Kick-off: robotic assembly cell

We build automatic machines to order, one customer at a time. Makers of small electrical inserts keep asking for the same thing: a self-contained robotic assembly cell. Plan for ten a year.

**The work.** Brass contacts (13 x 16 x 12 mm) arrive joined in a 0.3 mm strip: pitch 24 mm, webs 3.5 mm wide with a 2 mm pilot hole. The reels are 480 mm across, 78 mm wide, with a 20 mm bore. Plastic housings (16 x 22 x 12 mm) arrive loose. One contact goes 7 mm into each housing, with about 30 N. We need 300 assemblies an hour. Housings are topped up and finished parts removed without a stop, the latter at most hourly. An operator also passes samples in and out by hand at the front, 650 to 850 mm above the floor, without opening a door.

**Later work.** Customers will retool. Loading must then handle 5 kg of tool and part, joining 10 kg, both with the centre of gravity 100 mm beyond an ISO 9409-1-31.5-4-M5 tool face. The back stays open, and the cell must reach 0.8 m behind itself to serve a machine there.

**Site.** Indoors, on a flat factory floor. The space is 3.4 x 2.5 m and 2.2 m high. It may weigh 1,700 kg, must roll into place, and is then fixed down. The plant gives 200 V three-phase and air at 0.5 MPa.

**Safety.** Guarding and safety distances to ISO 13857 and ISO 13855.

**Service.** For fifteen years we must be able to repair everything that moves, from our own drawings and catalogue parts.

**Cost.** Aim for a works cost under 130,000 euros a cell. Processes and suppliers are open.

## Design

**What the numbers ask**

At 300 an hour, each assembly has 12 s. In that time a contact is cut from the strip and placed, a housing is placed, the two are joined and the part leaves. The process forces are small: 30 N to join. The arms are sized by the later payloads and by the reach behind the cell.

**One arm, two or three**

One arm would make three pick-and-place journeys per part. At 3 to 4 s each, they fill the 12 s. Two arms might keep up, but reel and press stand at the left, bowl and hopper at the right, and their pick points lie 2.1 m apart. A small arm reaches 748 mm to its wrist centre (75 + 330 + 343), so one loader can't serve both.

I use two small arms, 950 mm apart, to load contacts and housings, and a larger one behind them to join. It reaches 1,215 mm to its wrist.

**Building the arms**

Finished robots would save design work, but we couldn't repair them from our own drawings. So the links, motor cans and shafts are ours. Reducers, frameless motors, brakes and encoders are bought. Eighteen joints share four motor sizes, which serves cost and spares.

**Torque, joint by joint**

Each joint has a strain wave reducer. Motor torque times ratio times 0.7 efficiency, or the reducer's rating if lower, gives the rated torque. The worst case is the arm stretched level, with the payload 100 mm beyond the flange. Link weights are estimates.

- Small J2: 49 N x 0.853 m = 42 N m, plus 54 for the links, is 96 of 118.
- Small J3: 26 + 13 = 39 of 42.
- Small J4 and J5: about 9 of 12.
- Large J2: 98 N x 1.265 m = 124, plus 168 for the links, is 292 of 301.
- Large J3: 78 + 47 = 125 of 168.
- Large J4 and J5: about 21 of 42.
- J1 turns about the vertical, so weight asks no torque of it. It has J2's drive.
- J6 gives 7.7 N m on all arms, so 10 kg may lie 78 mm off its axis.

Large J3 decides a reducer. The flat size 32 is rated at 118 N m, too little, and size 45 weighs 6.2 kg. A high-torque cup unit gives 178 N m at 3.2 kg. Twelve M6 screws on a 125 mm circle hold it: 12 x 9 kN x 0.15 x 0.0625 m is about 1,000 N m of friction, against a 370 N m peak.

The small arm's J3 motor sits 135 mm above J2 and drives the elbow by belt. At the elbow it would hang 330 mm out. J5 is belted on all arms.

The large upper arm is about 100 x 74 mm at its waist with a 7 mm wall. J2's peak of 662 N m bends it to about 15 MPa, so stiffness governs. The tilting loads on the reducers' crossed roller bearings still have to be agreed with their supplier.

**Castings for ten cells a year**

Links are A356 sand castings. Dies would never pay at 10 or 20 of each a year, and milling hollow links from solid wastes most of the block. The process asks for draft, walls of about 6 mm or more and 2 mm of stock on machined faces. Covers are nylon, sintered without moulds. Cans and shields are turned aluminium; shafts are turned 42CrMo4 with ground seats.

**From strip and loose housings to a joined part**

A 50 mm cylinder gives 980 N at 0.5 MPa. The 6 mm punch cuts two arcs of 3.7 mm through 0.3 mm brass: 7.5 x 0.3 x 300 MPa is about 670 N. It passes 1 mm from each contact, and its pilot pulls the strip into pitch first.

A tooled bowl sorts the housings. Linear feeders bring both parts to stop pins. Eight air slides carry nests, six for contacts and two for housings. The large arm pushes with shoulders on its fingers, so the joining force doesn't rely on grip.

**A skid that rolls in, then stands**

Nine 75 mm square tubes carry a 10 mm steel deck in two plates. Six castors rated at 600 kg roll it. If an uneven floor leaves three to share 1,700 kg equally, each takes 567 kg. Eight feet then lift the wheels 3 mm, and eight brackets take floor anchors. The arms stand on welded pedestals with ground tops.

**Keeping people out while parts pass**

The guard is 30 mm slotted aluminium with 6 mm polycarbonate panes. A welded frame would need new drawings for each customer's openings; sawn bars are re-cut and drilled.

- Housings go into a hopper filled from outside, through a grid.
- Finished parts fall down a tube of 37 mm bore and 212 mm length into a bin outside the guard. ISO 13857 asks for 120 mm behind such an opening.
- A light curtain closes the hand-loading opening.
- A laser scanner watches 3 m of floor behind. The arm's 1.1 m, 0.64 m walked in a 0.4 s stop and 1.1 m for a reaching body make 2.8 m.

**Wires, hoses and stopping**

Each arm takes a power cable, a signal cable and an air tube at its base. Where they pass through a drive, steel liners keep them off the spinning shaft. Every motor has a plug of its own.

Seven stop buttons, door switch, curtain and scanner act on two channels and cut all drive power. Spring brakes then hold: small J2's gives 3 x 80 = 240 N m against 96. The grippers' air is taken ahead of the dump valve, so a stop opens none of them.

**Building it and getting at it**

The skid is welded and painted first. Pedestals, bench-built arms, stations, main cabinet and controllers follow. The guard goes up after them, and the operator panels are hung in it last. Motor and reducer come out of an in-line joint as one module. A dowel clocks each reducer's output, so an arm goes back together close to its old position; its zero is then set again.

**Check against the brief**

The changes named below aren't drawn into the model yet. The guard, the large arm's place, the flange, the links' weights and the cost hold up its release.

- 300 an hour: to be tested.
- Joining force: met, 30 N from an arm sized for 98 N.
- Hourly emptying: met. The bin takes about 350 parts, 2.1 of its 3.6 litres.
- Topping up and removal while running: met, both from outside the guard.
- Hand-loading height: met, 727 mm.
- Payloads: to be tested. The static torques suffice, but large J2 has only 3% in hand and small J3 7%, on estimated weights, so the links must be weighed before release. The small arm can't hold 5 kg at its fingertips: 49 N x 0.296 m is 14.5 N m at J5, against 12.
- Tool face: missed in one size. Threads, pilot and pin match on all three arms, but the rim is 50 mm across and the standard's is 40 mm. The flange must be made thicker, with a 40 mm front that stands clear ahead of J6's screw heads; their holes notch it, but leave most of it whole.
- Reach behind: met with the hand level, when the fingertips get about 950 mm beyond the rear anchors at J2's height. Missed with the hand pointing down, at about 640 mm. J1's range leaves a 20° blind sector straight behind the arm. The arm's base must turn a quarter, so that this sector faces the left wall, and its pedestal must stand 150 mm further back: straight behind, hand down, that gives 661 + 150 = 811 mm, with the fingertips 534 mm above the floor. At 800 mm up they get only 777 mm out, so the buyer must say how high that machine's work lies; the pedestal's height depends on it. The scanner's sum then grows to 2.99 m, which leaves no room for a stop slower than the estimated 0.4 s, so it must watch 3.5 m of the 4 m it can. The feed station's far nest then lies 40 mm out of reach, so its two nests must move 100 mm to the left, on a wider top. The base's sockets turn with it, so its cables and the arm's paths have to be worked out anew.
- Space: met on the floor, 3,008 x 2,208 mm over the anchors. The scanner's field lies behind that space, and the buyer has yet to say whether the floor there stays free. The signal tower ends at 1,951 mm, but the large arm stretched straight up would reach 2,231 mm, so the height is met only with its working zone limited.
- Mass: to be weighed; the estimate is 1,500 kg.
- Fixing down: met, with eight M16 anchors.
- Rolling in: not shown. Equal shares on three castors leave only 33 kg each in hand, so each one's load must be worked out from the centre of gravity. The anchor brackets reach the floor and must be off while the cell rolls.
- Supplies: met for 200 V and 0.5 MPa, at which the press has 980 N for its 670 N. The current on the plant's 20 A breaker and the air flow aren't worked out yet.
- Guarding: missed. The guard is 1,624 mm high with no roof, and the front arms stand only 470 mm behind the front edge, too near for reaching over. The side walls are also open from the deck to their lowest rail, 543 mm above the floor, and the front is open beside the cabinets and under the loading table. All of this needs more panes, down to the deck and up to a roof from wall to wall above the arms' working height. They must be cut out round the air unit under the left wall, whose shut-off valve is locked from outside.
- Stopping distance: to be tested. The right arm works about 400 mm from the curtain, which allows it 0.2 s to stop (400 / 2,000 mm/s), so its speed must be limited. The 0.4 s for the rest is an estimate.
- Fifteen years of repair: our own parts meet it. Supply of reducers and motors must still be agreed.
- Cost: not costed; it must be summed against the 130,000 euros before release. Sand castings, printed covers, shared drives and sawn guard bars serve it.

design.py (build123d, millimetres) builds the pieces and their assembly, and ends with product, the parts list, where each made piece names the folder of its shop programs. Its other words: bodies: what moves as one, the first standing still; joins: how the copies of a body hold; joints: a tree, each at 0 in the pose drawn; stops: copies that meet at the end of a range; couples: gears, screws, belts and cables; cables: drawn only; order: each copy with the way it comes from, and how far; show: about six seconds of the product at work; yearly: how many are made in a year; spec: the ratings, loads, sizes and flows of such a product; drives: what moves each axis; tools: tool points with their payload; tolerances: datums, sizes and fits that matter, by piece. Part 1 of 7:

FILE: design.py
"""Assembly cell on one skid: two small six-axis arms, one large one, their controllers, four stations and the guard."""
import math
from bisect import bisect
from collections import defaultdict, namedtuple
from functools import cache
from itertools import accumulate

from build123d import *

# ---------------------------------------------------------------- sizes: screws and fits
PITCH = {3: 0.5, 4: 0.7, 5: 0.8, 6: 1, 8: 1.25, 10: 1.5, 12: 1.75, 16: 2}
CLEAR = {3: 3.4, 4: 4.5, 5: 5.5, 6: 6.6, 8: 9, 10: 11, 12: 13.5, 16: 17.5}
CAP_HEAD = {3: 5.5, 4: 7, 5: 8.5, 6: 10, 8: 13, 10: 16, 12: 18, 16: 24}  # ISO 4762
SUNK = {3: 6.5, 4: 8, 5: 10, 6: 11, 8: 15, 10: 18, 12: 20, 16: 26}  # counterbores
LENGTHS = (6, 8, 10, 12, 16, 20, 25, 30, 35, 40, 45, 50, 55, 60, 70, 80)
SLIP, TIGHT, RACE, BOND = 0.04, 0.02, 0.01, 0.04  # pilots, dowels, the journals of ball bearings, bonded seats
RACE_PLAY, FLOAT = 0.02, 0.5  # an outer ring slides into its seat and is bonded; in a support bearing it finds its own depth first
END_PLAY = 0.2  # one of the two bearing seats of a shaft is so much deeper, so that the screws never clamp the balls
LARGE_DOWEL_PLAY = 0.1  # round the dowel of the largest reducer, which only clocks the link that its pilot centres
FORCE_FIT, SQUEEZE = 0.03, 1.6  # a turned pin in a reamed hole; a rubber plug in a cored hole
LEAD, GRIND = 0.5, 0.1  # lead-in of seats and shafts; stock on faces that are ground
STOCK, WALL, DRAFT = 2, 7, 1.5  # castings: machining stock, wall, degrees of draft
CLAMP_M, CLAMP_SUNK, CLAMP_RING = 5, (16, 5), 0.9  # holes in a seat's floor, by which a casting is screwed to its fixture; their circle, as a share of an output's
COVER_WALL, COVER_SEAT = 2.5, 4  # printed covers: wall, and what their screws clamp

# ---------------------------------------------------------------- sizes: the five drives
# Each is a strain wave unit with its crossed roller bearing, and behind it a frameless motor, brake and encoder on one hollow shaft.
Gear = namedtuple("Gear", "name od long pcd screw out_d out_pcd out_screw out_count out_deep nose dowel cord rated peak grams bolts", defaults=[6])
Motor = namedtuple("Motor", "od stack long gap_d rotor_bore torque grams")
Tail = namedtuple("Tail", "od brake encoder screw holds socket")
Drive = namedtuple("Drive", "name gear motor tail can flange seat bearing front setback bore shield")
BEARINGS = {"6802": (15, 24, 5), "6803": (17, 26, 5), "6804": (20, 32, 7), "6805": (25, 37, 7), "6806": (30, 42, 7), "6005": (25, 47, 12), "6810": (50, 65, 7)}
MOTOR_SEALS = {15: (15, 21, 3), 20: (20, 26, 4), 25: (25, 32, 4)}  # by journal; the seal on a wave generator's nose has the sizes of the nose's bearing
WRIST_SEAL = (17, 23, 3)  # on the tail of the large arm's hollow J5 shaft: it keeps the grease out of the bore, and so off the belt
Socket = namedtuple("Socket", "name wide high long amps")  # twelve contacts: three phases and earth, the brake, the encoder's bus and battery
SMALL_SOCKET, LARGE_SOCKET = Socket("Small", 14, 6, 7, 3), Socket("Large", 26, 11, 9, 15)
DRIVE_A = Drive("17", Gear("17", 62, 22, 55, 3, 46, 38, 4, 4, 8, "6803", (4, 12), 1, 15, 29, 400), Motor(40, 16, 23, 26, 17, 0.22, 110), Tail(44, 13, 8, 3, 0.3, SMALL_SOCKET), 48, 4, 10, "6802", "6802", 6, 11, 8)
DRIVE_B = Drive("25", Gear("25", 95, 28, 86, 4, 72, 56, 5, 6, 10, "6805", (5, 12), 1.5, 44, 96, 1150), Motor(70, 10, 20, 50, 40, 0.75, 230), Tail(56, 14, 8, 4, 1, LARGE_SOCKET), 76, 5, 12, "6804", "6804", 7, 16, 10)
DRIVE_C = Drive("32", Gear("32", 115, 34, 104, 5, 88, 68, 6, 6, 12, "6806", (6, 20), 1.5, 118, 213, 2000), Motor(85, 23, 35, 62, 51, 2.4, 600), Tail(70, 14, 8, 4, 3, LARGE_SOCKET), 92, 6, 12, "6805", "6805", 6, 21, 0)
DRIVE_D = Drive("45", Gear("45", 165, 48, 148, 8, 124, 96, 10, 6, 18, "6806", (8, 28), 1.5, 330, 686, 6200), Motor(115, 25, 39, 86, 72, 4.3, 1200), Tail(100, 19, 8, 4, 8, LARGE_SOCKET), 126, 8, 20, "6005", "6805", 7, 21, 0)
# The large arm's J3 has motor 32 on a high-torque cup unit, with the ratings, outside and housing screws of the CSG-32-100: twelve M6 hold 1000 N m by friction.
DRIVE_E = DRIVE_C._replace(gear=Gear("32 HT", 138, 62, 125, 6, 88, 64, 10, 6, 16, "6806", (6, 20), 1.5, 178, 433, 3200, 12), seat=14)
PROUD, PILOT, SPIGOT = 3, 2, 1.8  # the output stands out of its housing, and into its link; a motor's front shield into the housing
AIR_GAP, WINDING_RIM, FLAT, LINER_WALL, HUB_RIM, END_CAP = 0.6, 1.8, 0.7, 1, 1.5, (62, 7)  # the flats drive the wave generators and the pulleys
BELT_PITCH, BELT_WIDE, BELT_BACK, BELT_LAND, BELT_TOOTH = 3, 9, 0.8, 0.38, 1.15  # HTD 3M
PULLEY_TEETH, PULLEY_WIDE, PULLEY_RIM, PULLEY_SCREW, SET_SCREW = {"17": 30, "25": 40}, 12.6, 1.2, 3, 5  # the set screws end under the roots of the teeth
CHEEK = {"17": 8, "25": 10}  # from a belt-driven reducer's output to the outside of its cheek
TAKE_UP = 0.5  # a belt's motor shifts so far each way in its seat, which sets the tension
EFFICIENCY, OVERLOAD = 0.7, 2.2  # of a reducer; a motor's peak over its rated torque
Servo = namedtuple("Servo", "drive ratio range speed")
SMALL_AXES = [Servo(DRIVE_C, 80, (-170, 170), 350), Servo(DRIVE_C, 80, (-60, 140), 350), Servo(DRIVE_B, 80, (-70, 160), 400), Servo(DRIVE_A, 80, (-190, 190), 450), Servo(DRIVE_A, 80, (-120, 120), 450), Servo(DRIVE_A, 50, (-360, 360), 720)]
LARGE_AXES = [Servo(DRIVE_D, 100, (-170, 170), 210), Servo(DRIVE_D, 100, (-90, 160), 190), Servo(DRIVE_E, 100, (-70, 200), 210), Servo(DRIVE_B, 80, (-190, 190), 400), Servo(DRIVE_B, 80, (-140, 140), 400), Servo(DRIVE_A, 50, (-360, 360), 600)]
SMALL_PAYLOAD, LARGE_PAYLOAD = 5, 10

# ---------------------------------------------------------------- sizes: small arm (x forward, y left, z up)
S_J1_Z, S_J2_X, S_J2_Z, S_UPPER, S_J4_Z, S_FORE, S_HAND = 150, 75, 330, 330, 75, 335, 80
Base = namedtuple("Base", "foot thick bolts bolt back top_d top deck stop_r stop_pin")
S_BASE = Base(190, 16, 156, 10, 120, 144, S_J1_Z, 14, 64, (6, 20))
S_SIDE = 68  # the outputs of J2 and J3, from the middle plane
S_J4_X, S_ELBOW_BACK, S_ELBOW_TOP, S_FORE_WALL = 90, 58, 116, 10
S_J3_BELT, S_J5_BELT = 195, 135  # between the pulleys
S_WRIST_SIDE, S_WRIST_FAR, S_WRIST_D, NOSE_D, WRIST_DEEP = 26, 32, 70, 65, 14
# Rows: place along the link, its two edges seen from the side, its two edges seen from the front, fullness, parting.
S_TURRET = [(151, -70, 70, -70, 70, 2), (195, -72, 72, -69, 69, 2.2), (235, -72, 74, -63, 63, 2.8), (265, -60, 96, -59, 59, 3.5), (295, -36, 127, -58, 58, 4), (318, -8, 138, -58, 58, 4), (393, 12, 138, -58, 58, 4)]
S_ELBOW = [(-52, -52, 52, -56, 56, 4), (10, -53, 53, -56, 56, 4), (45, -64, 60, -56, 56, 4), (80, -64, 62, -55, 55, 4), (122, -64, 62, -54, 54, 4)]
S_FOREARM = [(86, -41, 41, -41, 41, 2, 0), (112, -45, 45, -43, 48, 2.6, 0), (150, -47, 47, -39, 60, 6, 0), (215, -47, 47, -38, 60, 8, 0), (285, -43, 43, -38, 60, 8, 0), (376, -41, 41, -38, 60, 8, 0)]
S_FOREARM_ROOM = [(100, -34, 34, -33, 34, 2, 0), (125, -39, 39, -33, 42, 2.6, 0), (160, -41, 41, -27, 49, 4, 0), (215, -41, 41, -27, 49, 5, 0), (259, -38, 38, -27, 49, 5, 0)]
S_CROTCH, S_PLUG = 267, 48  # the plug shuts the way to the screws of J4
S_HUBS, S_BOX = (66, 55), (106, 122, 22)
S_BACK_PANEL = (72, 100, 2.5)  # on the back of the upper arm
S_BOX_ROOM, S_BOX_BOLTS = (84, 102, 38), (74, 92)
S_ARM_COVER = [(x, z) for r, z in ((56, 0), (46, 215), (45, S_UPPER)) for x in (-r, r)]  # screws
COVER_SLANT = 40  # the long cover is drawn aslant, as it lies in the printer
S_FORE_COVER = [(x, s * r) for x, r in ((240, 28), (306, 27)) for s in (-1, 1)]
S_FORE_SIDE = [(x, s * 29) for x in (172, 228) for s in (-1, 1)]
S_CAPS = {"shoulder": (62, 26, 100), "elbow": (52, 26, 165), "wrist": (32, 20, S_J5_BELT)}  # radius at the joint, at the cable hole, between them
S_ELBOW_COVER, S_ELBOW_WINDOW = (78, 62, 70), 44  # wide, high, above J3
TRUNNION_BORE, CABLE_HOLE = 34, 22
S_WRIST_CAP = 16
HOSE_CLIP, HOSE_CLIPS_AT = (10, 25, 9), (15, 95)  # along the wrist cap

# ---------------------------------------------------------------- sizes: large arm
L_J1_Z, L_J2_X, L_J2_Z, L_UPPER, L_J4_Z, L_FORE, L_HAND = 200, 150, 450, 470, 170, 570, 100
L_BASE = Base(290, 24, 240, 16, 175, 200, L_J1_Z, 20, 90.5, (8, 28))
L_SIDE, L_ARM_MID, L_ARM_OUT, L_TURRET_FAR, L_ELBOW_FAR, L_WALL = 87, 138, 186, 120, 86, 9
L_J4_X, L_ELBOW_BACK, L_FORE_WALL, L_FORE_TOP = 130, 84, 12, 56
L_J3_MOUTH, L_J3_BOSS, L_J3_BLEND = 148, 156, 36  # the drum round the reducer: at its mouth, at the parting, and its run-out toward the motor
L_J5_BELT, L_WRIST_SIDE, L_WRIST_D = 270, 34, 104
L_TURRET = [(201, -98, 98, -98, 98, 2, 0), (260, -100, 100, -98, 98, 2.2, 0), (315, -98, 135, -88, 98, 2.8, 0), (365, -80, 200, -77, 104, 3.5, 0), (410, -20, 236, -76, 110, 4, 0), (440, 36, 242, -76, 110, 4, 0), (542, 58, 242, -76, 110, 4, 0)]
L_ARM = [(*row, -L_ARM_MID) for row in ((-94, -94, 94, -180, -94, 4), (15, -92, 92, -180, -94, 4), (130, -64, 64, -178, -99, 3.5), (245, -50, 50, -176, -102, 3.2), (365, -55, 55, -178, -99, 3.5), (395, -62, 62, -180, -95, 4), (538, -68, 68, -180, -94, 4))]
L_ELBOW = [(-66, -66, 66, -76, 76, 4), (10, -66, 66, -76, 76, 4), (75, -80, 84, -72, 72, 3.6), (125, -92, 98, -76, 76, 3.4), (185, -92, 100, -76, 76, 3.4), (248, -92, 100, -76, 76, 3.2)]
L_FOREARM = [(126, -55, 55, -55, 55, 2, 0), (170, -57, 57, -60, 58, 2.4, 0), (235, -60, 60, -76, 64, (3, 7), 0), (330, -61, 61, -76, 72, (3.5, 8), 0), (430, -52, 52, -76, 72, (3.5, 8), 0), (505, -49, 49, -76, 66, (3, 8), 0), (622, -52, 52, -76, 60, (3, 8), 0)]
L_FOREARM_ROOM = [(142, -47, 47, -47, 47, 2, 0), (175, -49, 49, -52, 51, 2.4, 0), (235, -48, 52, -64, 56, (3, 5), 0), (330, -47, 53, -64, 63, (3.5, 6), 0), (364, -47, 51, -64, 63, (3.5, 6), 0)]
L_CROTCH, L_PLUG, L_NOSE, L_NOSE_SIDE = 374, 68, 420, 54
L_TONGUE, L_TONGUE_RECESS, L_TONGUE_STEP = 40, 116, 36  # the fork's inside, from the middle plane; the room in it for J5's reducer, and how far before J5 its core begins
L_CAPS = {"turret": (90, 100, 150), "shoulder": (76, 24, 122), "elbow": (57, 14, 84), "motor": (62, 62, 98)}  # radius, height, opening under it
L_FORE_COVER = [(x, s * r) for x, r in ((356, 43), (530, 32)) for s in (-1, 1)]
L_BACK_BOLTS, L_BACK_Z, L_BACK_WINDOW, L_BACK_T = (80, 66), 160, 76, 6
L_CLIPS_X = (420, 500)  # on the fork, between the runs of J5's belt; J6's lead is tied into both, and arches from there over the pulley
HOSE_ARM, HOSE_ARM_X, HOSE_ARM_T = (205, 80), 300, 6  # reach to the side, width

# ---------------------------------------------------------------- sizes: what the arms share
SOCKET_PLATE, SOCKET_WINDOW, SOCKET_BOLTS, SOCKET_Z = (100, 92, 4), (74, 70), (86, 78), 66
Connector = namedtuple("Connector", "at m nose long cable")
POWER, SIGNAL = Connector((-12, 11), 40, 38, 78, 12), Connector((25, 23), 16, 14, 48, 8)  # the motors and earth; brakes, encoders and valves
CONNECTORS, SOCKET_NUT = {"Robot": POWER, "Signal": SIGNAL}, 5
AIR_AT, AIR_M, AIR_LONG = (27, -2), 8, 18
STOP_OUT, STOP_REACH = 6, 172  # J1's stop pin stands out of the turret, and its groove in the base ends so many degrees each way
BASE_PIN, BASE_SLOT = 6, 7  # one dowel of a pedestal stands in a hole of the base, the other in a slot so long
BATTERY, BATTERY_DOWN, BATTERY_BOLTS = (44, 28, 22), 28, 36
FLANGE_D, FLANGE_PCD, FLANGE_PILOT, FLANGE_PIN, FLANGE_T = 50, 31.5, 20, 5, 8  # ISO 9409-1-31.5-4-M5
FLANGE_TURN, FLANGE_SUNK = 22.5, (7.5, 4.5)  # J6's own screws lie between the flange's pin and its threads
STEM_LONG, STEM_D, STEM_FOOT, STEM_BOLTS, STEM_DOWELS, HAND_T = 110, 22, 13, 12, 15, 10
GRIPPER, GRIPPER_EARS, JAW, JAW_OPEN, JAW_STROKE, JAW_BOLTS = (46, 28, 50), 66, (10, 12, 22), 12, 5, (6, 16)
FINGER, FINGER_PAD, FINGER_SHOULDER = (6, 12, 46), (6, 16), (4, 5)  # the shoulder stands so far out of the pad, so far from the tip, and pushes on a part's top
# Each hand: the lobes of its plate (middle, long, wide), its grippers (x, y, turn) and its pins.
HANDS = {"twin": ([(0, 116, 36), (-58, 40, 82), (58, 40, 82)], [(-58, 0, 90), (58, 0, 90)], []),
         "long": ([(-20, 240, 56), (55, 130, 108)], [(70, 0, 0)], [(-124, 0), (104, -40), (104, 40)]),
         "wide": ([(0, 126, 48)], [(0, 0, 0)], [(-52, 0), (52, 0)])}
HAND_PIN, HAND_PIN_LONG = 12, 85
HAND_WINDOW, HAND_WINDOWS = 16, {"long": [(-50, -12), (40, 30), (22, -38)]}  # holes that lighten a plate
VALVE_BOX, VALVE_T, BRACKET_T, MANIFOLD, MANIFOLD_Z, MANIFOLD_BOLTS, VALVE_FOOT = (84, 80, 140), 2, 4, (28, 110), 72, 70, (12, 14)
VALVES_Y, VALVE_PORTS, VALVE_PORT, ELBOW_WAY, GROMMET_HOLE, GROMMET_BORE = (-27, -9, 9, 27), (-25, -5), 8, (-10, 0), 16, 11

# Where the arms stand: x, y, z, heading; then the hand, and how far it is turned.
ARMS = {"left": (950, 470, 650, 90, "twin", 0), "right": (1900, 470, 650, 90, "long", 158), "rear": (1500, 1550, 400, -90, "wide", 0)}

# ---------------------------------------------------------------- sizes: skid; the origin lies under its front left corner
SKID_L, SKID_D, DECK, DECK_T, BEAM, BEAM_WALL, BEAM_R = 2800, 2000, 184, 10, 75, 4.5, 9
DECK_SEAM = 1500  # over the middle cross beam
CROSS_BEAMS = (500, 950, DECK_SEAM, 1900, 2350)
UNDER = DECK - DECK_T - BEAM
PAD, PAD_PITCH, FOOT_D, FOOT_M, LOCK_NUT, CASTOR_M = (170, 56, 16), 110, 60, 16, (24, 14.8), 12
CASTOR_D, CASTOR_WIDE, CASTOR_HEAD, CASTOR_CHEEK = 60, 50, (66, 18), 4  # the wheel, the room for it in the fork, the swivel and the fork's sheet
FEET_X, FEET_Y, FOOT_LONG = ((60, 1), (1440, 1), (SKID_L - 60, -1)), ((1105, 1),), 110  # along a beam, and the side of the pad's castor
ANCHOR, ANCHOR_T, ANCHOR_TOP, ANCHOR_BOLTS, ANCHOR_SLOT = (104, 88, 178), 5, 28, (44, 38), 18  # wide, deep, high; no deeper than wide
ANCHOR_PAD = (84, 66, 12)  # welded to the beam, whose wall is too thin to tap
ANCHORS_X, ANCHORS_Y = (705, SKID_L - 750), (760, SKID_D - 620)
Pedestal = namedtuple("Pedestal", "tube wall sole top thick gusset")
PEDESTALS = {"small": Pedestal(150, 6, 290, 210, 19.5, (58, 150)), "large": Pedestal(250, 9, 420, 310, 24.5, (58, 150))}
SOLE_T, GUSSET_T = 20, 10

# ---------------------------------------------------------------- sizes: guard, of slotted aluminium sections
BAR, PANE_T, PANE_IN, SHOE_T, SHOE_REACH = 30, 6, 7.5, 12, 42
STUD_IN, DRAW_AT, DRAW_D, DRAW_NECK, DRAW_OFF, DRAW_SCREW = 13, 10, 4.9, 3, 0.25, (4, 6)  # a stud's thread in one bar; its groove and the cone screw in the other
FLOOR_BRACKET, BRACKET_POST, BRACKET_DECK = (60, 28, 72, 6), (36, 60), (22, 46)  # reach, wide, high, thick; its screws up the post and along the deck
SLOT = [(3.2, 15), (3.2, 13), (7.5, 13), (7.5, 9.5), (5.6, 7)]  # half a slot of the 30 mm section; the others are scaled
CORE = {30: (6, 5), 40: (8, 6.8), 50: (10, 8.5)}  # thread and bore of each section
SHOE, GUARD_TOP, OVERHEAD_Z, OVERHEAD_Y = DECK + SHOE_T, 1624, 1835, 685
SIDE_POSTS, SIDE_RAILS, DESK_RAILS = (15, 600, 1185, 1820, SKID_D - 15), (558, 965), (1135, 1440)
LOW_RAIL, MID_RAIL, TOP_RAIL, PANEL_RAIL, HOPPER_RAIL = 545, 950, 1597, 1255, 1205
FRONT_LEGS, FRONT_POSTS, PANEL_POSTS, HOPPER_POSTS, TABLE_POSTS = (280, 820, 1420, 2020), (445, 985, 1465), (670, 1780), (2190, 2490), (2075, 2615)
TIES, ALCOVE_Y, ALCOVE_LOW = (985, 1870), 285, 1150
INNER_Y, INNER_POSTS, INNER_RAIL, INNER_TIES = 300, (385, 1255, 2045), 905, (430, 790, 1300)
BUSH_M, BUSH_BORE = 8, 6.5  # the bush of the door switch's lead lies in that screw's clearance hole
DOOR_X, DOOR_Z, HINGE_Z, HINGE, LOCK_Z = (36, 424), (568, 1574), (650, 1040, 1530), (50, 5, 12), 1010
TUNNEL_X, TUNNEL_TOP, TUNNEL_BOLTS = 2550, 1112, (300, 680, 1050)  # its inner end is shut by a clear pane
CURTAIN, CURTAIN_LONG, CURTAIN_Z = (20, 16), 200, 831  # the light curtain fills the opening over the table to within 4 of board and rail
# The rear is open. A scanner watches the floor 3 m out from it: the large arm reaches 1.1 m out at most
SCANNER, SCANNER_AT = (80, 85), (1380, SKID_D - 45)
MAIN_SWITCH, MAIN_SWITCH_Z = (70, 130, 60), 760  # outside the left wall
TOWER_Y, TOWER_D, TOWER_POLE, TOWER_BODY, TOWER_TIER = 1070, 42, 135, 90, 34

# ---------------------------------------------------------------- sizes: cabinets; the origin of each is the middle of its lower front edge
CABINET_T, LIP = 2, 22
CONTROLLER, CONTROLLERS_X, CONTROLLERS_Y = (470, 265, 340), (540, 1155, 1755), 8
FAN, FAN_AT, FAN_BOLTS, STRIP, STRIP_AT, LOCK_AT = (120, 25), (-125, 195), 105, (250, 70), (85, 270), (195, 170)
VENT, VENTS_X, VENTS = (8, 13), -204, ((190, 98), (140, 292))  # a slot's width and pitch; where the pairs begin; each pair's length and height
STRIP_BUTTONS = [("Black button", -5), ("Black button", 40), ("Stop button", 95), ("Rotary switch", 165)]
AMPLIFIER, AMPLIFIER_AT, SUPPLY, SUPPLY_AT, LOGIC, LOGIC_AT = (250, 130, 110), (-85, 235), (150, 90, 45), (-135, 85), (150, 100, 60), (135, 250)
CONTACTOR, CONTACTOR_AT, BOARD, BOARD_AT, BOARD_BOLTS, STANDOFF = (70, 60, 70), (-5, 85), (130, 90), (135, 125), (120, 80), 10
GLAND_M, CONTROLLER_GLANDS = 20, [(x, 40) for x in (30, 66, 132, 166, 200, -4)]  # the arm's power, mains in and on, signals in and on, the arm's signals
PENDANT_AT = (-85, 318)  # the socket for a teach pendant, in a controller's back; a bridging plug sits on it while the cell runs
SEAM, CORNER_BLOCK, CORNER_LOW, CORNER_DOWN = 0.3, (14, 20), 125, 25  # between a body and the sides of its front, which four blocks tie to the back
MAIN_GLANDS = [(x, z) for z in (28, 62, 96) for x in (50, 83, 116)]  # an operator's panel has the lowest row
CLINCH, STANDOFF_D, SPACER = (5.4, 0.9, 7.9, 2), 4.2, (12, 5)  # an M4 clinch nut's shank and body; an M3 clinch standoff; the spacers over a panel
EARTH_M, EARTH_AT, STRAP_AT, FRONT_EARTH, RING_LONG = 5, (-70, 18), (5, 22), (60, 60), 22  # the bar and the strap's stud in a back, the stud in a side
EARTH_BAR, EARTH_LUG, EARTH_WAYS, LOCK_WASHER = (66, 10, 10), (15, 2.5), (6, 11), (10, 0.8)  # its lugs, long and thick; its terminals and their pitch
PANEL, SCREEN, SCREEN_AT = (280, 170, 270), (140, 90), (-10, 200)
PANEL_BUTTONS = [("Black button", -90, 85), ("Black button", -85, 42), ("Black button", -40, 48)]
PALM_AT = (55, 45)
BUTTON_HOLE, BUTTON_NUT, BUTTON_DEEP, SCREEN_DEEP, BOARD_T = 22, 6, 42, 35, 2.4
SCREEN_BODY = (114, 78)
BOARD_TERMINALS = {"supply": -44, "channels": -22, "coils": 6, "brakes": 38}  # along the stop board's lower edge
MONITOR, MONITOR_Y, DESK_PANEL_Y, MAIN_PANEL_X = (320, 40, 270), 1361, 1663, 1490
BREAKER = (70, 40, 70)
UNITS_AT = [("Sequence controller", LOGIC, (-45, 195)), ("Power supply", SUPPLY, (-45, 85)), ("Contactor", CONTACTOR, (85, 195)), ("Feeder breaker", BREAKER, (85, 139))]  # in the main panel
PANEL_UNITS = [("Input module", CONTACTOR, (85, 195))]  # in an operator's panel

# ---------------------------------------------------------------- sizes: stations
Stand = namedtuple("Stand", "xs ys top size rail margin")
STANDS = {"load": Stand((2135, 2560), (45, 690), 715, 50, 480, 30), "press": Stand((335, 560), (430, 1290), 750, 40, 590, 30),
          "middle": Stand((1130, 1660), (900, 1200), 830, 40, 520, 25), "feed": Stand((2330, 2620), (930, 1130), 790, 40, 520, 25)}
TOP_T, BOARD_TOP, BOARD_TOP_Y, BOARD_TOP_BOLTS = 15, (490, 280, 12), 160, (460, 250)  # the acetal board of the loading table
BOARD_TOP_HOLE, BOARD_TOP_SUNK = 7.5, (12, 6)  # for its screws, whose heads lie flush
GUIDE_X, GUIDE_Y, GUIDE_D, GUIDE_HIGH, GUIDE_BAR = (2225, 2455), (65, 235), 12, 92, (12, 200, 6)
CONTACT, HOUSING = (13, 16, 12), (16, 22, 12)  # the workpieces: wide, long, high
CONTACT_IN = 7  # a housing is open below, with a lead-in of 0.8; 30 N push it so far over the contact's barbs
PART_PITCH, WEB, PILOT_HOLE, SLUG_D = 24, 3.5, 2, 6  # on the strip of 0.3 brass, a web with a pilot hole joins the contacts; a round slug is cut out of it
CONTACT_FOOT = (CONTACT[0], round(PART_PITCH - math.sqrt(SLUG_D**2 - WEB**2), 1))  # over the stubs of its webs
SEAT_PLAY, SEAT_DEEP, SEAT_R, SEAT_RELIEF, SEAT_LEAD = 0.4, 4, 2, 5, 1  # a part stands out of its seat, for the fingers and the sensor; each corner is drilled out
FEEDER_AT, FEEDER, BOWL, FEEDER_BOLTS = (2350, 500), (330, 165), (430, 95), 356
BOWL_FLOOR, BOWL_RISE, BOWL_LEDGE, OUTLET = (310, 176), 28, 25, (203, 123, 252)  # diameter and height; its ledge, a turn and wide; the outlet's end
# The bowl's tooling, each from so many degrees before the outlet
WIPER = (200, 20, 14)  # degrees long, and its gap over the ledge: it sweeps off housings that lie on their side (16), on end (22) or on each other
NARROWS = (170, 30, 9.5)  # degrees long, and the ledge's width: a housing's weight acts 8 from the wall if it lies lengthwise, 11 if crosswise
JET, JET_POST = (30, 2), (18, 18, 22, 12)  # its bore; its post: wide, thick, the arm's height over the ledge and its thickness
HOPPER_Y, HOPPER_Z, HOPPER_T, HOPPER_LIP = (48, 266), (1040, 1110, 1235), 1.5, (150, 992)  # its depth and its lip
GRID_HOLE, GRID_PITCH, GRID_COUNT, GRID_T = 36, 41, (6, 5), 4  # in the hopper; ISO 13857 asks 200 behind a square opening under 40
TRAY_Y, TRAY_Z, TRAY_MOUTH, TRAY_MOUNT = (80, 370), (985, 1062), 120, (15, 8)  # it hangs on four rubber mounts
SLIDE, SLIDE_TABLE, SLIDE_BOLTS, SLIDE_STROKE, NEST, NEST_BOLTS = (160, 50, 22), (76, 14), 144, 40, (70, 46, 34), 52
SLIDES = [("press", 385, 540, -90), ("press", 520, 620, 90), ("press", 350, 720, -90), ("middle", 1230, 960, 0), ("middle", 1220, 1130, -90), ("middle", 1340, 1080, -90), ("feed", 2405, 1020, 90), ("feed", 2460, 995, -90)]
SENSOR_POST, SENSOR_OFF, SENSOR_Z, SLIDE_WAY = (46, 32, 90), 48, 74, (-42, 45)  # the beam meets the part midway between the nest's top and its own
AIR_UNIT, AIR_UNIT_AT = (150, 60, 170), (32, 1500)  # under the left wall, where it is locked off from outside
VALVES = {"press": (520, 1160), "middle": (1400, 1150), "feed": (2600, 1030)}  # on the deck, under their stations
PILLAR_D, PILLARS = 20, {"Short pillar": 90, "Long pillar": 175, "Feed pillar": 100, "Press pillar": 480}
TRACK, TRACK_GROOVE, FEED_GROOVE, TRACK_STOP = (36, 18), (CONTACT[0] + 1, 6), HOUSING[0] + 1, 5
TRACK_SIZES = {"Track": (400, 160, TRACK_GROOVE[0], PART_PITCH - SLUG_D), "Feed track": (140, 60, FEED_GROOVE, HOUSING[1])}  # long, between its screws, its groove, and its part's length where that meets the pin
TRACKS = {"contacts": (420, 959), "rejects": (535, 945)}  # a linear feeder carries each cut contact from the die to the stop pin; the left arm pushes the rejects on
VIBRATORS, VIBRATOR_LUG = {"Linear feeder": (40, 90, 55), "Long linear feeder": (50, 200, PILLARS["Short pillar"])}, 11  # under the feed track and the contacts' track; from a body's end to its screw
VIBRATOR_WAY, BRIDGE, BRIDGE_Y = (TRACKS["contacts"][0] + 60, TRACKS["contacts"][1] + 60), (50, 30, 10), (610, 960)  # the hole for the long feeder's lead; the bridge's width, overhang and thickness
SHELF, SHELF_AT, SHELF_BOLTS, PALLET, PALLET_AT = (250, 220, 8), (1520, 1060), (210, 180), (100, 100, 8), (-25, -55)
PALLET_SEATS, PALLET_PINS = [(34 * i, 30 * j) for i in (-1, 0, 1) for j in (-1, 0, 1)], [(17 * s, 30 * s) for s in (-1, 1)]
OUTFEED_AT, OUTFEED_TUBE, OUTFEED_HOLE = (2400, 1330, 850), (40, 1.5), 72  # its mouth; it falls at 45 degrees for 210, and ISO 13857 asks 120 behind a round opening under 40
BIN, BIN_WALL, BIN_SHELF, BIN_SHELF_T, BIN_SHELF_BOLTS = (140, 230, 120), 2, (152, 140, 55, 160, 22), 3, (110, 70)  # the shelf: deep, wide, above and below the tube's end, its lip
PRESS_AT, PRESS_PILLARS, PRESS_PLATE, CYLINDER, PRESS_STROKE, PUNCH, DIE = (420, 1190), (130, 90), (170, 130, 15), (64, 120, 50), 20, (24, 228), (70, 60, 117)
POINT, DIE_FLOOR, DIE_FOOT, DIE_BUTTON, GUIDE_T, SLUG_WAY = (SLUG_D, 30), 102, 46, (12, 16), 12, 8  # the punch's point passes 1 from each contact, cuts the web out with 670 N, and goes 2 into the die
PUNCH_PILOT = (PILOT_HOLE - 0.04, 1, 3, 0.6)  # on the point: diameter, straight length, whole length, tip; it draws the strip into pitch from 0.7 off before each cut
STRIP_FEED, STRIP_FEED_Y, STRIP_FEED_BOLTS, SCRAP_JAR, DRAG = (60, 90, 40), 85, 80, (60, 80, 16), (3, 0.4)  # the reel's felt washer: thick, and squeezed by
REEL_AT, REEL_POST, REEL_TOP, REEL_ARM, REEL, REEL_COIL, SPINDLE = (1700, 920), 370, 1280, 130, (480, 78, 4), 440, 20

# ---------------------------------------------------------------- sculpted bodies


def section(x, y0, y1, z0, z1, n, mid, slope, side):
    """The outline across X at x: y0 to y1 wide at height mid, z0 to z1 high. n: 2 an ellipse, 3 full, 6 nearly square; (above, below) if they differ. Both halves lean in from mid by slope, the draft."""
    y, half, edges = (y0 + y1) / 2, (y1 - y0) / 2, []
    for high, power in zip((z1 - mid, z0 - mid), n if isinstance(n, tuple) else (n, n)):
        if abs(high) < 1e-6:
            edges.append(Edge.make_line((x, y1, mid), (x, y0, mid)))
            continue
        lean = min(slope * abs(high), 0.6 * half)
        turns = [k * math.pi / 400 for k in range(401)]
        rise = [abs(math.sin(t)) ** (2 / power) if 0 < k < 400 else 0 for k, t in enumerate(turns)]
        fine = [Vector(x, y + (half - lean * r) * math.copysign(abs(math.cos(t)) ** (2 / power), math.cos(t)), mid + high * r) for t, r in zip(turns, rise)]
        run = [0, *accumulate((b - a).length for a, b in zip(fine, fine[1:]))]
        spots = [(bisect(run, s := run[-1] * k / 12) - 1, s) for k in range(1, 12)]
        points = [fine[0], *(fine[i] + (fine[i + 1] - fine[i]) * ((s - run[i]) / (run[i + 1] - run[i])) for i, s in spots), fine[-1]]
        ways = [Vector(0, -lean, way * high).normalized() * (run[-1] / 12) for way in (1, -1)]
        edges.append(Edge.make_spline(points, ways, parameters=list(range(13)), scale=False))
    return Wire([edges[side < 0], Edge.make_line((x, y0, mid), (x, y1, mid))] if side else edges)


def rounded(s, depth, how):
    """Rows that close the end s over depth: a "dome", a barrel about "y" or "z" (which narrows at its tip, for draft), or "flat" with an edge of that radius."""
    x, y0, y1, z0, z1, n, mid = s
    y, out = (y0 + y1) / 2, []
    for f in (0.12, 0.2, 0.3, 0.4, 0.5, 0.6, 0.7, 0.8, 0.87, 0.93, 0.97, 0.99, 1):
        fy, fz = {"dome": (f, f), "y": (1, f), "z": (f, 1 - (1 - f) ** 4 * 1.3), "flat": (1, 1)}[how]
        edge = abs(depth) * (1 - f) * (how == "flat")
        out.append((x + depth * (1 - math.sqrt(1 - f * f)), y + (y0 - y) * fy + edge, y + (y1 - y) * fy - edge, mid + (z0 - mid) * fz + edge, mid + (z1 - mid) * fz - edge, n, mid))
    return out


def even(rows):
    """Rows at even steps, on curves that pass through the given ones and never overshoot them: a loft through uneven sections bulges."""
    flat = [(*r[:5], *(r[5] if isinstance(r[5], tuple) else (r[5], r[5])), r[6]) for r in rows]
    steps = [math.hypot(b[0] - a[0], max(abs(v - u) for u, v in zip(a[1:5], b[1:5]))) for a, b in zip(flat, flat[1:])]
    rates = [[(v - u) / h for u, v in zip(a, b)] for a, b, h in zip(flat, flat[1:], steps)]
    slopes = [rates[0], *([2 * p * q / (p + q) if p * q > 0 else 0 for p, q in zip(a, b)] for a, b in zip(rates, rates[1:])), rates[-1]]
    out, count = [], min(max(round(sum(steps) / 15), 20), 40)
    for i in range(count):
        s, k = i * sum(steps) / (count - 1), 0
        while k < len(steps) - 1 and s > steps[k]:
            s, k = s - steps[k], k + 1
        t, h = s / steps[k], steps[k]
        r = [(1 + 2 * t) * (1 - t) ** 2 * a + t * (1 - t) ** 2 * h * p + t * t * (3 - 2 * t) * b + t * t * (t - 1) * h * q for a, b, p, q in zip(flat[k], flat[k + 1], slopes[k], slopes[k + 1])]
        out.append((*r[:5], (r[5], r[6]), r[7]))
    return out


def laid(rows, wall, start, end, past):
    rows = [(*r[:5], r[5] if len(r) > 5 else 2.5, r[6] if len(r) > 6 else (r[3] + r[4]) / 2) for r in rows]
    if wall:
        slope = lambda k, i: (rows[min(k + 1, len(rows) - 1)][i] - rows[max(k - 1, 0)][i]) / (rows[min(k + 1, len(rows) - 1)][0] - rows[max(k - 1, 0)][0])
        rows = [(r[0], *(r[i] + wall * math.hypot(1, slope(k, i)) * (1 if i % 2 else -1) for i in range(1, 5)), *r[5:]) for k, r in enumerate(rows)]
    for way, how in ((1, start), (-1, end)):
        first, rest = (rows[0], rows[1:]) if way > 0 else (rows[-1], rows[-2::-1])
        first = (first[0] + way * (wall if how else -past * bool(wall)), *first[1:])
        rows = ((rounded(first, way * max(how[0] - wall, 1), how[1]) if how else [first]) + rest)[::way]
    return even(rows)


def body(rows, wall=0.0, start=None, end=None, side=0, past=1.0, draft=1.5, at=Plane.XY):
    """A smooth solid along X through rows (x, y0, y1, z0, z1, n, mid); n and mid may be left off; mid = z0 (a flat bottom) is for solid bodies with square or dome ends only.
    start, end: (depth, "dome", "y", "z" or "flat") closes that end inside the first or last x, round or with an edge radius, and the next row lies further in than depth; None cuts it square and leaves it open.
    With wall: the room inside, which runs past an open end. side: 1 or -1 gives only what lies above or below mid; a room then reaches 1 past it, so that a half shell is the one less the other. at: where X, Y and Z lie."""
    rows = [(*r[:6], r[6] - side * bool(wall)) for r in laid(rows, wall, start, end, past)]
    near = [(rows[max(k - 1, 0)], rows[min(k + 1, len(rows) - 1)]) for k in range(len(rows))]
    steep = [min(math.hypot(1, max(abs(b[1] - a[1]), abs(b[2] - a[2])) / (b[0] - a[0])), 4) for a, b in near]
    return Solid.make_loft([at * section(*r, math.tan(math.radians(draft)) * s, side) for r, s in zip(rows, steep)])


# ---------------------------------------------------------------- sketches and features that many pieces use
X, Y, Z = Vector(1, 0, 0), Vector(0, 1, 0), Vector(0, 0, 1)
UP, DOWN = (Align.CENTER, Align.CENTER, Align.MIN), (Align.CENTER, Align.CENTER, Align.MAX)
UPRIGHT, LEVEL = Plane((0, 0, 0), Z, Y), Plane((0, 0, 0), X, Y)  # rows along z or along x, the mould parted across y
SLOPE = math.tan(math.radians(DRAFT))
Cut, Fold = namedtuple("Cut", "kind at size deep more", defaults=[None]), namedtuple("Fold", "points thick at")
CUTS, FOLDS = [], []  # each machined feature and each fold is noted as it is made, for the shop's programs


def face_at(origin, normal, x_dir=None):
    """A plane whose z looks out along normal."""
    return Plane(origin, x_dir or (Y if abs(Vector(normal).X) > 0.5 else X), normal)


def ring(pcd, count, start=0):
    return [(pcd / 2 * math.cos(a), pcd / 2 * math.sin(a)) for a in (math.radians(start + 360 * k / count) for k in range(count))]


def corners(wide, high, x=0, y=0):
    return [(x + i * wide / 2, y + j * high / 2) for i in (-1, 1) for j in (-1, 1)]


def half_section(points, at=Plane.XY):
    """Half the section of a round body about the plane's z, from (diameter, z) corners."""
    return Face(Wire.make_polygon([at.from_local_coords((d / 2, 0, z)) for d, z in points]))


def round_body(points, at=Plane.XY):
    return Solid.revolve(half_section(points, at), 360, Axis(at.origin, at.z_dir))


def boss(at, d, low, high):
    """A round boss of a pattern, or a core's print: d at low, narrowing toward high by the draft."""
    return round_body([(0, low), (d, low), (d - 2 * SLOPE * abs(high - low), high), (0, high)], at)


def barrel(at, d, low, high):
    """A round boss or print that lies in the parting."""
    return round_body([(0, low), (d, low), (d, high), (0, high)], at)


def rounded_outline(at, wide, high, r, z=0):
    """A rectangle with round corners, on the plane at height z."""
    outline = Wire.make_rect(wide, high)
    return at.offset(z) * outline.fillet_2d(r, outline.vertices())


def pear(at, r0, r1, long, z=0):
    """Two circles, long apart on the plane's x, and their tangents."""
    s = (r0 - r1) / long
    c = math.sqrt(1 - s * s)
    a, b, p, q = (at.from_local_coords((x + r * s, side * r * c, z)) for x, r in ((0, r0), (long, r1)) for side in (1, -1))
    return Wire([Edge.make_three_point_arc(a, at.from_local_coords((-r0, 0, z)), b), Edge.make_line(b, q), Edge.make_three_point_arc(q, at.from_local_coords((long + r1, 0, z)), p), Edge.make_line(p, a)])


def bore(at, top, *steps):
    """A stepped bore, from top down: (diameter, floor), and a third number for a lead-in at that height."""
    CUTS.append(Cut("bore", at, steps, -steps[-1][1], top))
    points, above = [(0, top)], top
    for d, floor, *mouth in steps:
        points += [(d + 2 * LEAD, above), *([(d + 2 * LEAD, mouth[0])] if mouth[0] < above else []), (d, mouth[0] - LEAD)] if mouth else [(d, above)]
        points.append((d, floor))
        above = floor
    revolve(half_section([*points, (0, above)], at), Axis(at.origin, at.z_dir), mode=Mode.SUBTRACT)


def mouths(at, points):
    return [Plane(at.from_local_coords((x, y, 0)), at.x_dir, at.z_dir) for x, y in points]


def holes(at, points, d, deep, above=0, kind="drill", pitch=None):
    """Round holes that go down from the plane."""
    CUTS.extend(Cut(kind, mouth, d, deep, pitch or above) for mouth in mouths(at, points))
    with Locations(*[mouth.offset(above) for mouth in mouths(at, points)]):
        Cylinder(d / 2, deep + above, align=DOWN, mode=Mode.SUBTRACT)


def threads(at, points, m, deep, pitch=None):
    holes(at, points, m, deep, kind="tap", pitch=pitch or PITCH[m])


def reamed(at, points, d, deep):
    holes(at, points, d, deep, kind="ream")


def counterbores(at, points, d, deep, above=0):
    holes(at, points, d, deep, above, "counterbore")


def sunk_holes(at, points, m, deep, sunk=None, above=0):
    """Clearance holes, counterbored for cap screws."""
    holes(at, points, CLEAR[m], deep)
    counterbores(at, points, SUNK[m], sunk or m + 0.5, above)


def clamp_holes(at, pcd, deep, start=90):
    """Three, with their screws' heads under the plane."""
    (d, sunk), small = CLAMP_SUNK, CLEAR[CLAMP_M]
    for mouth in mouths(at, ring(pcd, 3, start)):
        CUTS.append(Cut("clamp", mouth, small, deep))
        add(round_body([(0, 0), (d, 0), (d, -sunk), (small, -sunk - 0.3 * (d - small)), (small, -deep), (0, -deep)], mouth), mode=Mode.SUBTRACT)


def pocket(at, wide, high, r, deep):
    CUTS.append(Cut("pocket", at, (wide, high), deep, r))
    extrude(Face(rounded_outline(at, wide, high, r, 1)), deep + 1, dir=-at.z_dir, mode=Mode.SUBTRACT)


def arc_groove(at, r, wide, deep, reach):
    """It runs reach degrees each way from the plane's x."""
    CUTS.append(Cut("arc", at, (r, wide), deep, reach))
    with BuildSketch() as plan:
        SlotArc(Edge.make_circle(r, start_angle=-reach, end_angle=reach), wide)
    extrude(at * plan.sketch.face(), deep, dir=-at.z_dir, mode=Mode.SUBTRACT)


def spot_faces(at, points, m):
    """Seats for cap screws on the plane, through the stock of a cast face."""
    counterbores(at.offset(STOCK), points, SUNK[m], STOCK, 2)


def skim(at, wide=2000, high=2000, deep=20):
    """Takes off what stands above the plane."""
    CUTS.append(Cut("face", at, (wide, high), deep))
    with Locations(at):
        Box(wide, high, deep, align=UP, mode=Mode.SUBTRACT)


def slab(x0, x1, y0, y1, z0, z1):
    return Solid.make_box(x1 - x0, y1 - y0, z1 - z0, Plane((x0, y0, z0)))


def cover(outline, high, screws, m, edge=14):
    """A domed cover that stands on z = 0. outline(inset, z) gives its plan; each screw stands in a counterbored post."""
    side = [((high - edge) * k / 3, 0) for k in (1, 2, 3)] if high > 3 * edge else [(high / 3, high / 60)]  # a tall cover's side stands upright, and keeps a wall outside the counterbores

    def dome(wall):
        rise = ((-wall, 0), *side, (high - edge * 0.45, edge * 0.16), (high - edge * 0.14, edge * 0.48), (high, edge)) if high > 1.2 * edge else ((-wall, 0), (high * 0.45, edge * 0.1), (high * 0.82, edge * 0.42), (high, edge))
        return Solid.make_loft([outline(wall * (1 - 0.6 * inset / edge) + inset, z - wall * max(z, 0) / high) for z, inset in rise])

    with BuildPart() as part:
        add(dome(0))
        add(dome(COVER_WALL).cut(*[Solid.make_cylinder(SUNK[m] / 2 + 2.2, high + 10, Plane((x, y, -5))) for x, y in screws]), mode=Mode.SUBTRACT)
        sunk_holes(Plane.XY.offset(high), screws, m, high, high - COVER_SEAT, 1)
    return part.part


def folded(points, thick, wide, at):
    """Sheet of that width, folded along the corners of its outside on the plane, with an inside radius of one thickness; the metal lies to the left."""
    FOLDS.append(Fold(points, thick, at))
    ways = [(Vector(b) - Vector(a)).normalized() for a, b in zip(points, points[1:])]
    lefts = [Z.cross(way) for way in (ways[0], *ways, ways[-1])]
    inner = [Vector(p) + (a + b) * (thick / (1 + a.dot(b))) for p, a, b in zip(points, lefts, lefts[1:])]
    outline = Face(Wire.make_polygon([*points, *inner[::-1]]))
    for line, r in ((points, 2 * thick), (inner, thick)):
        outline = outline.fillet_2d(r, [v for v in outline.vertices() if any((Vector(v) - Vector(p)).length < 1e-6 for p in line[1:-1])])
    extrude(at.offset(-wide / 2) * outline, wide, dir=at.z_dir)


def countersunk(at, points, m, deep):
    """Holes for ISO 10642 heads."""
    head = 2.24 * m + 0.2
    for hole in mouths(at, points):
        CUTS.append(Cut("countersink", hole, CLEAR[m], deep, head))
        revolve(half_section([(0, 0), (head, 0), (CLEAR[m], (CLEAR[m] - head) / 2), (CLEAR[m], -deep), (0, -deep)], hole), Axis(hole.origin, hole.z_dir), mode=Mode.SUBTRACT)


def tapped(m, at, points, deep):
    """The tapped holes of a bought piece."""
    return [{"male": False, "d": m, "pitch": PITCH[m], "from": list(at.from_local_coords((x, y, 0))), "to": list(at.from_local_coords((x, y, -deep)))} for x, y in points]


# ---------------------------------------------------------------- standard parts


def screw(m, long, head="cap"):
    d, high = {"cap": (CAP_HEAD[m], m), "button": (1.75 * m, 0.55 * m), "countersunk": (2.24 * m, 0)}[head]
    top = {"cap": [(m, 0), (d, 0), (d, high)], "button": [(m, 0), (d, 0), (d, 0.08 * m), (0.75 * m, high)], "countersunk": [(m, -0.62 * m), (d, 0)]}[head]
    with BuildPart() as part:
        revolve(half_section([(0, -long), (m, -long), *top, (0, high)]), Axis.Z)
        with BuildSketch(Plane.XY.offset(high)):
            RegularPolygon(0.3 * m, 6, major_radius=False)
        extrude(amount=-0.4 * m, mode=Mode.SUBTRACT)
    return part.part


def set_screw(m, long):
    with BuildPart() as part:
        Cylinder(m / 2, long, align=DOWN)
        with BuildSketch():
            RegularPolygon(m / 4, 6, major_radius=False)
        extrude(amount=-m / 2, mode=Mode.SUBTRACT)
    return part.part


def sleeve(outer, inner, long):
    with BuildPart() as part:
        Cylinder(outer / 2, long, align=UP)
        if inner:
            Cylinder(inner / 2, long, align=UP, mode=Mode.SUBTRACT)
    return part.part


def bearing_ring(name, outer):
    d, big, wide = BEARINGS[name]
    return sleeve(big, d + 0.32 * (big - d) + 0.4, wide) if outer else sleeve(d + 0.32 * (big - d), d, wide)


def lip_seal(d, big, wide):
    """Its open side, at +z, looks toward the grease; the lip is drawn as it sits."""
    section = [(0.3, 0), (0.9, 0), (1, 0.1), (1, 1), (0.72, 1), (0.72, 0.3), (0.45, 0.3), (0.35, 0.9), (0.15, 0.9), (0, 0.7), (0.25, 0.3)]
    return turned([(d + across * (big + 0.1 - d), up * wide) for across, up in section])


def o_ring(inner, cord):
    with BuildPart() as part:
        Torus((inner + cord) / 2, cord / 2)
    return part.part




def journal(drive):
    return BEARINGS[drive.bearing][0]


def can_floor(drive):
    return drive.setback + drive.motor.long + 2


def can_long(drive):
    return can_floor(drive) + BEARINGS[drive.bearing][2] + 2


def tail_end(drive):
    return can_long(drive) + drive.tail.brake + drive.tail.encoder


def hub_top(drive):
    """The wave generator's front, from the reducer's back."""
    return drive.gear.long - drive.gear.out_deep - 3.6


def nose_foot(drive):
    """Where the seal or the bearing on the wave generator's nose stands in the output."""
    return -drive.gear.out_deep - 2


def nose_top(drive):
    return nose_foot(drive) + BEARINGS[drive.gear.nose][2]


def front_foot(drive, belted):
    """The shoulder under a motor's front bearing."""
    return PILOT if belted else SPIGOT - MOTOR_SEALS[journal(drive)][2] - 0.8 - BEARINGS[drive.front][2]


def flat_x(drive):
    return (journal(drive) - 1) / 2 - FLAT


def liner_d(drive):
    return drive.bore - 1


def o_ring_size(drive):
    return drive.can + 1, drive.gear.cord


def tail_room(drive):
    return drive.tail.od - 4 * drive.tail.screw - 1


def notch_floor(drive):
    """The brake and the encoder are notched toward -x, for the drive's socket."""
    return tail_room(drive) / 2 + 0.5


def socket_r(drive):
    return notch_floor(drive) + 0.2 + drive.tail.socket.high / 2


def flange_ring(drive):
    return ring(drive.gear.pcd, drive.gear.bolts, 30)


def output_ring(drive):
    return ring(drive.gear.out_pcd, drive.gear.out_count)


def dowel_at(drive, turn=0):
    """Between two screws of the output."""
    return ring(drive.gear.out_pcd, 1, turn + 180 / drive.gear.out_count)


def dowel_out(drive):
    return drive.gear.dowel[0] + 1


def tail_ring(drive):
    return ring(drive.tail.od - 2.4 * drive.tail.screw, 3, 180)

def reducer_housing(drive):
    g, groove = drive.gear, sum(o_ring_size(drive))
    with BuildPart() as part:
        revolve(half_section([(drive.can, -g.long), (g.od - SLIP, -g.long), (g.od - SLIP, -PROUD), (g.out_d + 0.4, -PROUD), (g.out_d + 0.4, PILOT - g.long), (drive.can, PILOT - g.long)]), Axis.Z)
        revolve(half_section([(groove + s * 1.3 * g.cord, z * g.cord - g.long) for s, z in ((-1, 0), (1, 0), (1, 0.8), (-1, 0.8))]), Axis.Z, mode=Mode.SUBTRACT)
        holes(Plane.XY.offset(-PROUD), flange_ring(drive), CLEAR[g.screw], g.long)
        holes(Plane.XY.offset(-PROUD), flange_ring(drive), CAP_HEAD[g.screw] + 0.4, g.screw + 0.5)
    return part.part


def reducer_output(drive):
    g, seat, foot = drive.gear, BEARINGS[drive.gear.nose][1], nose_foot(drive)
    outside = [(g.out_d - 1.2, foot - 1), (g.out_d - 1.2, 2.5 - g.long), (g.out_d - SLIP, 2.5 - g.long), (g.out_d - SLIP, -LEAD), (g.out_d - 2 * LEAD, 0)]
    inside = [(seat + 3, 0), (seat + 3, -HUB_RIM), (seat + RACE_PLAY, -HUB_RIM), (seat + RACE_PLAY, foot), (seat - 3, foot), (seat - 3, foot - 1)]
    with BuildPart() as part:
        revolve(half_section(outside + inside), Axis.Z)
        threads(Plane.XY, output_ring(drive), g.out_screw, g.out_deep)
        reamed(Plane.XY, dowel_at(drive), g.dowel[0] - TIGHT, g.dowel[1] - dowel_out(drive))
    return part.part


def flatted_bore(drive, low, high):
    with BuildSketch() as plan:
        Circle((journal(drive) - 1) / 2)
        split(bisect_by=Plane.YZ.offset(flat_x(drive) + SLIP / 2), keep=Keep.BOTTOM)
    extrude(Pos(0, 0, low) * plan.sketch.face(), high - low, dir=Z, mode=Mode.SUBTRACT)


def wave_generator(drive):
    g, nose, top = drive.gear, BEARINGS[drive.gear.nose][0] + RACE, nose_top(drive)
    with BuildPart() as part:
        revolve(half_section([(0, 2.5 - g.long), (g.out_d - 1.5, 2.5 - g.long), (g.out_d - 1.5, hub_top(drive) - g.long), (nose, hub_top(drive) - g.long), (nose, top - 0.3), (nose - 0.6, top), (0, top)]), Axis.Z)
        flatted_bore(drive, -g.long, 0)
    return part.part


def stack_ends(drive):
    middle = -drive.setback - drive.motor.long / 2
    return middle - drive.motor.stack / 2, middle + drive.motor.stack / 2


def stator(drive):
    m, (low, high), top = drive.motor, stack_ends(drive), -drive.setback
    coil, inner = m.od - 2 * WINDING_RIM, m.gap_d + 1.6
    with BuildPart() as part:
        revolve(half_section([(inner, top - m.long), (coil, top - m.long), (coil, low), (m.od - BOND, low), (m.od - BOND, high), (coil, high), (coil, top), (inner, top), (inner, high), (m.gap_d, high), (m.gap_d, low), (inner, low)]), Axis.Z)
    return part.part


def rotor(drive):
    m, (low, high) = drive.motor, stack_ends(drive)
    with BuildPart() as part:
        revolve(half_section([(m.rotor_bore, low - 1), (m.gap_d - 2 * AIR_GAP, low - 1), (m.gap_d - 2 * AIR_GAP, high + 1), (m.rotor_bore, high + 1)]), Axis.Z)
    return part.part


def can_profile(drive):
    """Its flange and its shield's are clamped together; each takes half of the flange's thickness."""
    m, big, wide = drive.motor, *BEARINGS[drive.bearing][1:]
    floor, end, mouth, body_d, low = -can_floor(drive), -can_long(drive), -drive.flange / 2, round(0.999 * drive.can, 2), stack_ends(drive)[0]
    outside = [(drive.gear.od, mouth), (drive.gear.od, -drive.flange), (body_d, -drive.flange), (body_d, end + LEAD), (body_d - 2 * LEAD, end)]
    inside = [(big - 3, end), (big - 3, floor - wide), (big + RACE_PLAY, floor - wide), (big + RACE_PLAY, floor - LEAD), (big + 2 * LEAD, floor), (m.od - 2, floor), (m.od - 2, low), (m.od, low), (m.od, mouth - LEAD), (m.od + 2 * LEAD, mouth)]
    return outside + inside


def lead_hole(drive):
    """The motor's leads go through the can's floor to the socket: the hole's radius from the axis, and its size."""
    d = 2 * (drive.tail.socket.high // 3)
    return min(notch_floor(drive) + d / 2, drive.motor.od / 2 - 1.5 - d / 2), d


def flange_hole(drive):
    """Wide where the motor may drive a belt."""
    return drive.gear.screw + 2 * TAKE_UP + 0.2 if drive.shield else CLEAR[drive.gear.screw]


def motor_can(drive):
    back, floor, (r, d) = face_at((0, 0, -can_long(drive)), -Z, -X), can_long(drive) - can_floor(drive), lead_hole(drive)
    with BuildPart() as part:
        revolve(half_section(can_profile(drive)), Axis.Z)
        holes(face_at((0, 0, -drive.flange), -Z), flange_ring(drive), flange_hole(drive), drive.flange / 2)
        threads(back, tail_ring(drive), drive.tail.screw, floor)
        holes(back, [(r, 0)], d, floor)
    return part.part


def ground_seats(drive):
    """The journals of bearings and seal, and the seats of discs, wave generator and pulley."""
    return journal(drive) + RACE, journal(drive) - 1 - BOND


def shaft_end(drive, shoulder, tip, hollow):
    """From a journal down to the seat of a wave generator or a pulley, and on to the tip."""
    fit, thin = ground_seats(drive)
    return [(fit, shoulder - 0.3), (fit - 0.6, shoulder), (thin, shoulder), (thin, tip - 0.3), (thin - 0.6, tip), (hollow, tip)]


def shaft_flats(drive, belted):
    return [(drive.shield + 1, drive.shield + 1 + PULLEY_WIDE) if belted else (2.5, hub_top(drive))]


def input_flats(drive):
    return [(2.5 - drive.gear.long, nose_top(drive)), (CHEEK[drive.name] + 1, CHEEK[drive.name] + 1 + PULLEY_WIDE)]


def shaft_profile(drive, belted):
    """From the encoder's end to the wave generator, or to the pulley. It lies between two bearings, whose seats have their shoulders outward."""
    s, (low, high), floor, end = journal(drive), stack_ends(drive), -can_floor(drive), 2 - tail_end(drive)
    seat, (fit, thin), front = drive.motor.rotor_bore - BOND, ground_seats(drive), front_foot(drive, belted)
    neck, hollow = min(s + 2.5, seat), 0 if belted else drive.bore
    rear = [(hollow, end), (thin - 0.6, end), (thin, end + 0.3), (thin, -can_long(drive)), (fit - 0.6, -can_long(drive)), (fit, 0.3 - can_long(drive)), (fit, floor), (s + 2.5, floor), (s + 2.5, low - 3)]
    middle = [(seat + 3, low - 3), (seat + 3, low - 1), (seat, low - 1), *([(seat, high + 1), (neck, high + 1)] if neck < seat else [])]
    return [*rear, *middle, (neck, front), (fit, front), *shaft_end(drive, *shaft_flats(drive, belted)[0], hollow)]


def input_profile(drive, hollow=0):
    """The shaft that brings a belt's turn through the output to the wave generator. Its collar lies between the cheek's bearing and the nose's; a hollow one has a tail for a seal."""
    (fit, thin), collar, ((end, top), pulley_seat) = ground_seats(drive), BEARINGS[drive.gear.nose][0] + 2.5, input_flats(drive)
    land, tip = WRIST_SEAL[0], LEAD - drive.gear.long - WRIST_SEAL[2]
    tail = [(hollow, tip), (land - 0.6, tip), (land, tip + 0.6), (land, end)] if hollow else [(0, end)]
    return [*tail, (thin - 0.6, end), (thin, end + 0.3), (thin, top), (collar, top), (collar, -2), (fit + 2.5, -2), (fit + 2.5, 0), (fit, 0), *shaft_end(drive, *pulley_seat, hollow)]


def flatted_shaft(drive, profile, flats):
    with BuildPart() as part:
        revolve(half_section(profile), Axis.Z)
        for low, high in flats:
            add(slab(flat_x(drive), journal(drive), -journal(drive), journal(drive), low, high), mode=Mode.SUBTRACT)
    return part.part


def motor_shaft(drive, belted):
    return flatted_shaft(drive, shaft_profile(drive, belted), shaft_flats(drive, belted))


def input_shaft(drive, hollow=0):
    return flatted_shaft(drive, input_profile(drive, hollow), input_flats(drive))


def shield_spigot(drive):
    """From a shield's rim to the end of its pilot in the can."""
    mouth, pilot = -drive.flange / 2, drive.motor.od - SLIP
    return [(drive.gear.od, mouth), (pilot, mouth), (pilot, mouth - PILOT + LEAD), (pilot - 2 * LEAD, mouth - PILOT)]


def shield_profile(drive):
    """Of a motor that drives a belt."""
    (big, wide), end = BEARINGS[drive.front][1:], -drive.flange / 2 - PILOT
    return [*shield_spigot(drive), (big + 2 * LEAD, end), (big + RACE_PLAY, end + LEAD), (big + RACE_PLAY, PILOT + wide + END_PLAY), (big - 3, PILOT + wide + END_PLAY), (big - 3, drive.shield), (drive.gear.od, drive.shield)]


def front_shield_profile(drive):
    """The wall between a motor and the grease of its reducer, with the seal and the front bearing."""
    (big, wide), foot, seal, spigot = BEARINGS[drive.front][1:], front_foot(drive, False), MOTOR_SEALS[journal(drive)][1], drive.can - SLIP
    hub = min(big + 6, drive.motor.gap_d + 1)
    inside = [(big + 0.6, foot), (big + RACE_PLAY, foot + 0.3), (big + RACE_PLAY, foot + wide + END_PLAY), (seal, foot + wide + END_PLAY), (seal, SPIGOT - LEAD), (seal + 2 * LEAD, SPIGOT)]
    return [*shield_spigot(drive), (hub, -drive.flange / 2 - PILOT), (hub, foot), *inside, (spigot - 2 * LEAD, SPIGOT), (spigot, SPIGOT - LEAD), (spigot, 0), (drive.gear.od, 0)]


def turned(profile):
    with BuildPart() as part:
        revolve(half_section(profile), Axis.Z)
    return part.part


def motor_shield(drive):
    with BuildPart() as part:
        revolve(half_section(shield_profile(drive)), Axis.Z)
        holes(Plane.XY.offset(drive.shield), flange_ring(drive), flange_hole(drive), drive.shield + drive.flange / 2)
    return part.part


def front_shield(drive):
    with BuildPart() as part:
        revolve(half_section(front_shield_profile(drive)), Axis.Z)
        holes(Plane.XY, flange_ring(drive), CLEAR[drive.gear.screw], drive.flange / 2)
    return part.part


def tail_case(drive, top, long, hole):
    """The closed case of a brake or an encoder, with the room for its disc; hole: in its back."""
    t, s, room, notch = drive.tail, journal(drive), tail_room(drive), drive.tail.socket.wide / 2 + 0.2
    with BuildPart() as part:
        revolve(half_section([(s + 4, top), (t.od, top), (t.od, top - long), (hole, top - long), (hole, top - long + 1.5), (s + 4, top - long + 1.5), (s + 4, top - 2.5 - long / 4), (room, top - 2.5 - long / 4), (room, top - 1.5), (s + 4, top - 1.5)]), Axis.Z)
        holes(face_at((0, 0, top - long), -Z, -X), tail_ring(drive), CLEAR[t.screw], long)
        add(slab(-t.od, -notch_floor(drive), -notch, notch, top - long, top), mode=Mode.SUBTRACT)
    return part.part


def tail_disc(drive, top, long):
    s, room = journal(drive), tail_room(drive)
    return turned([(s - 1, top - 2), (room - 0.6, top - 2), (room - 0.6, top - 2 - long / 4), (s + 3, top - 2 - long / 4), (s + 3, top - long + 2), (s - 1, top - long + 2)])


def brake_body(drive):
    return tail_case(drive, -can_long(drive), drive.tail.brake, journal(drive))


def brake_disc(drive):
    return tail_disc(drive, -can_long(drive), drive.tail.brake)


def encoder_head(drive):
    """Its back guides the free end of the cable liner."""
    return tail_case(drive, -can_long(drive) - drive.tail.brake, drive.tail.encoder, liner_d(drive) + 0.2)
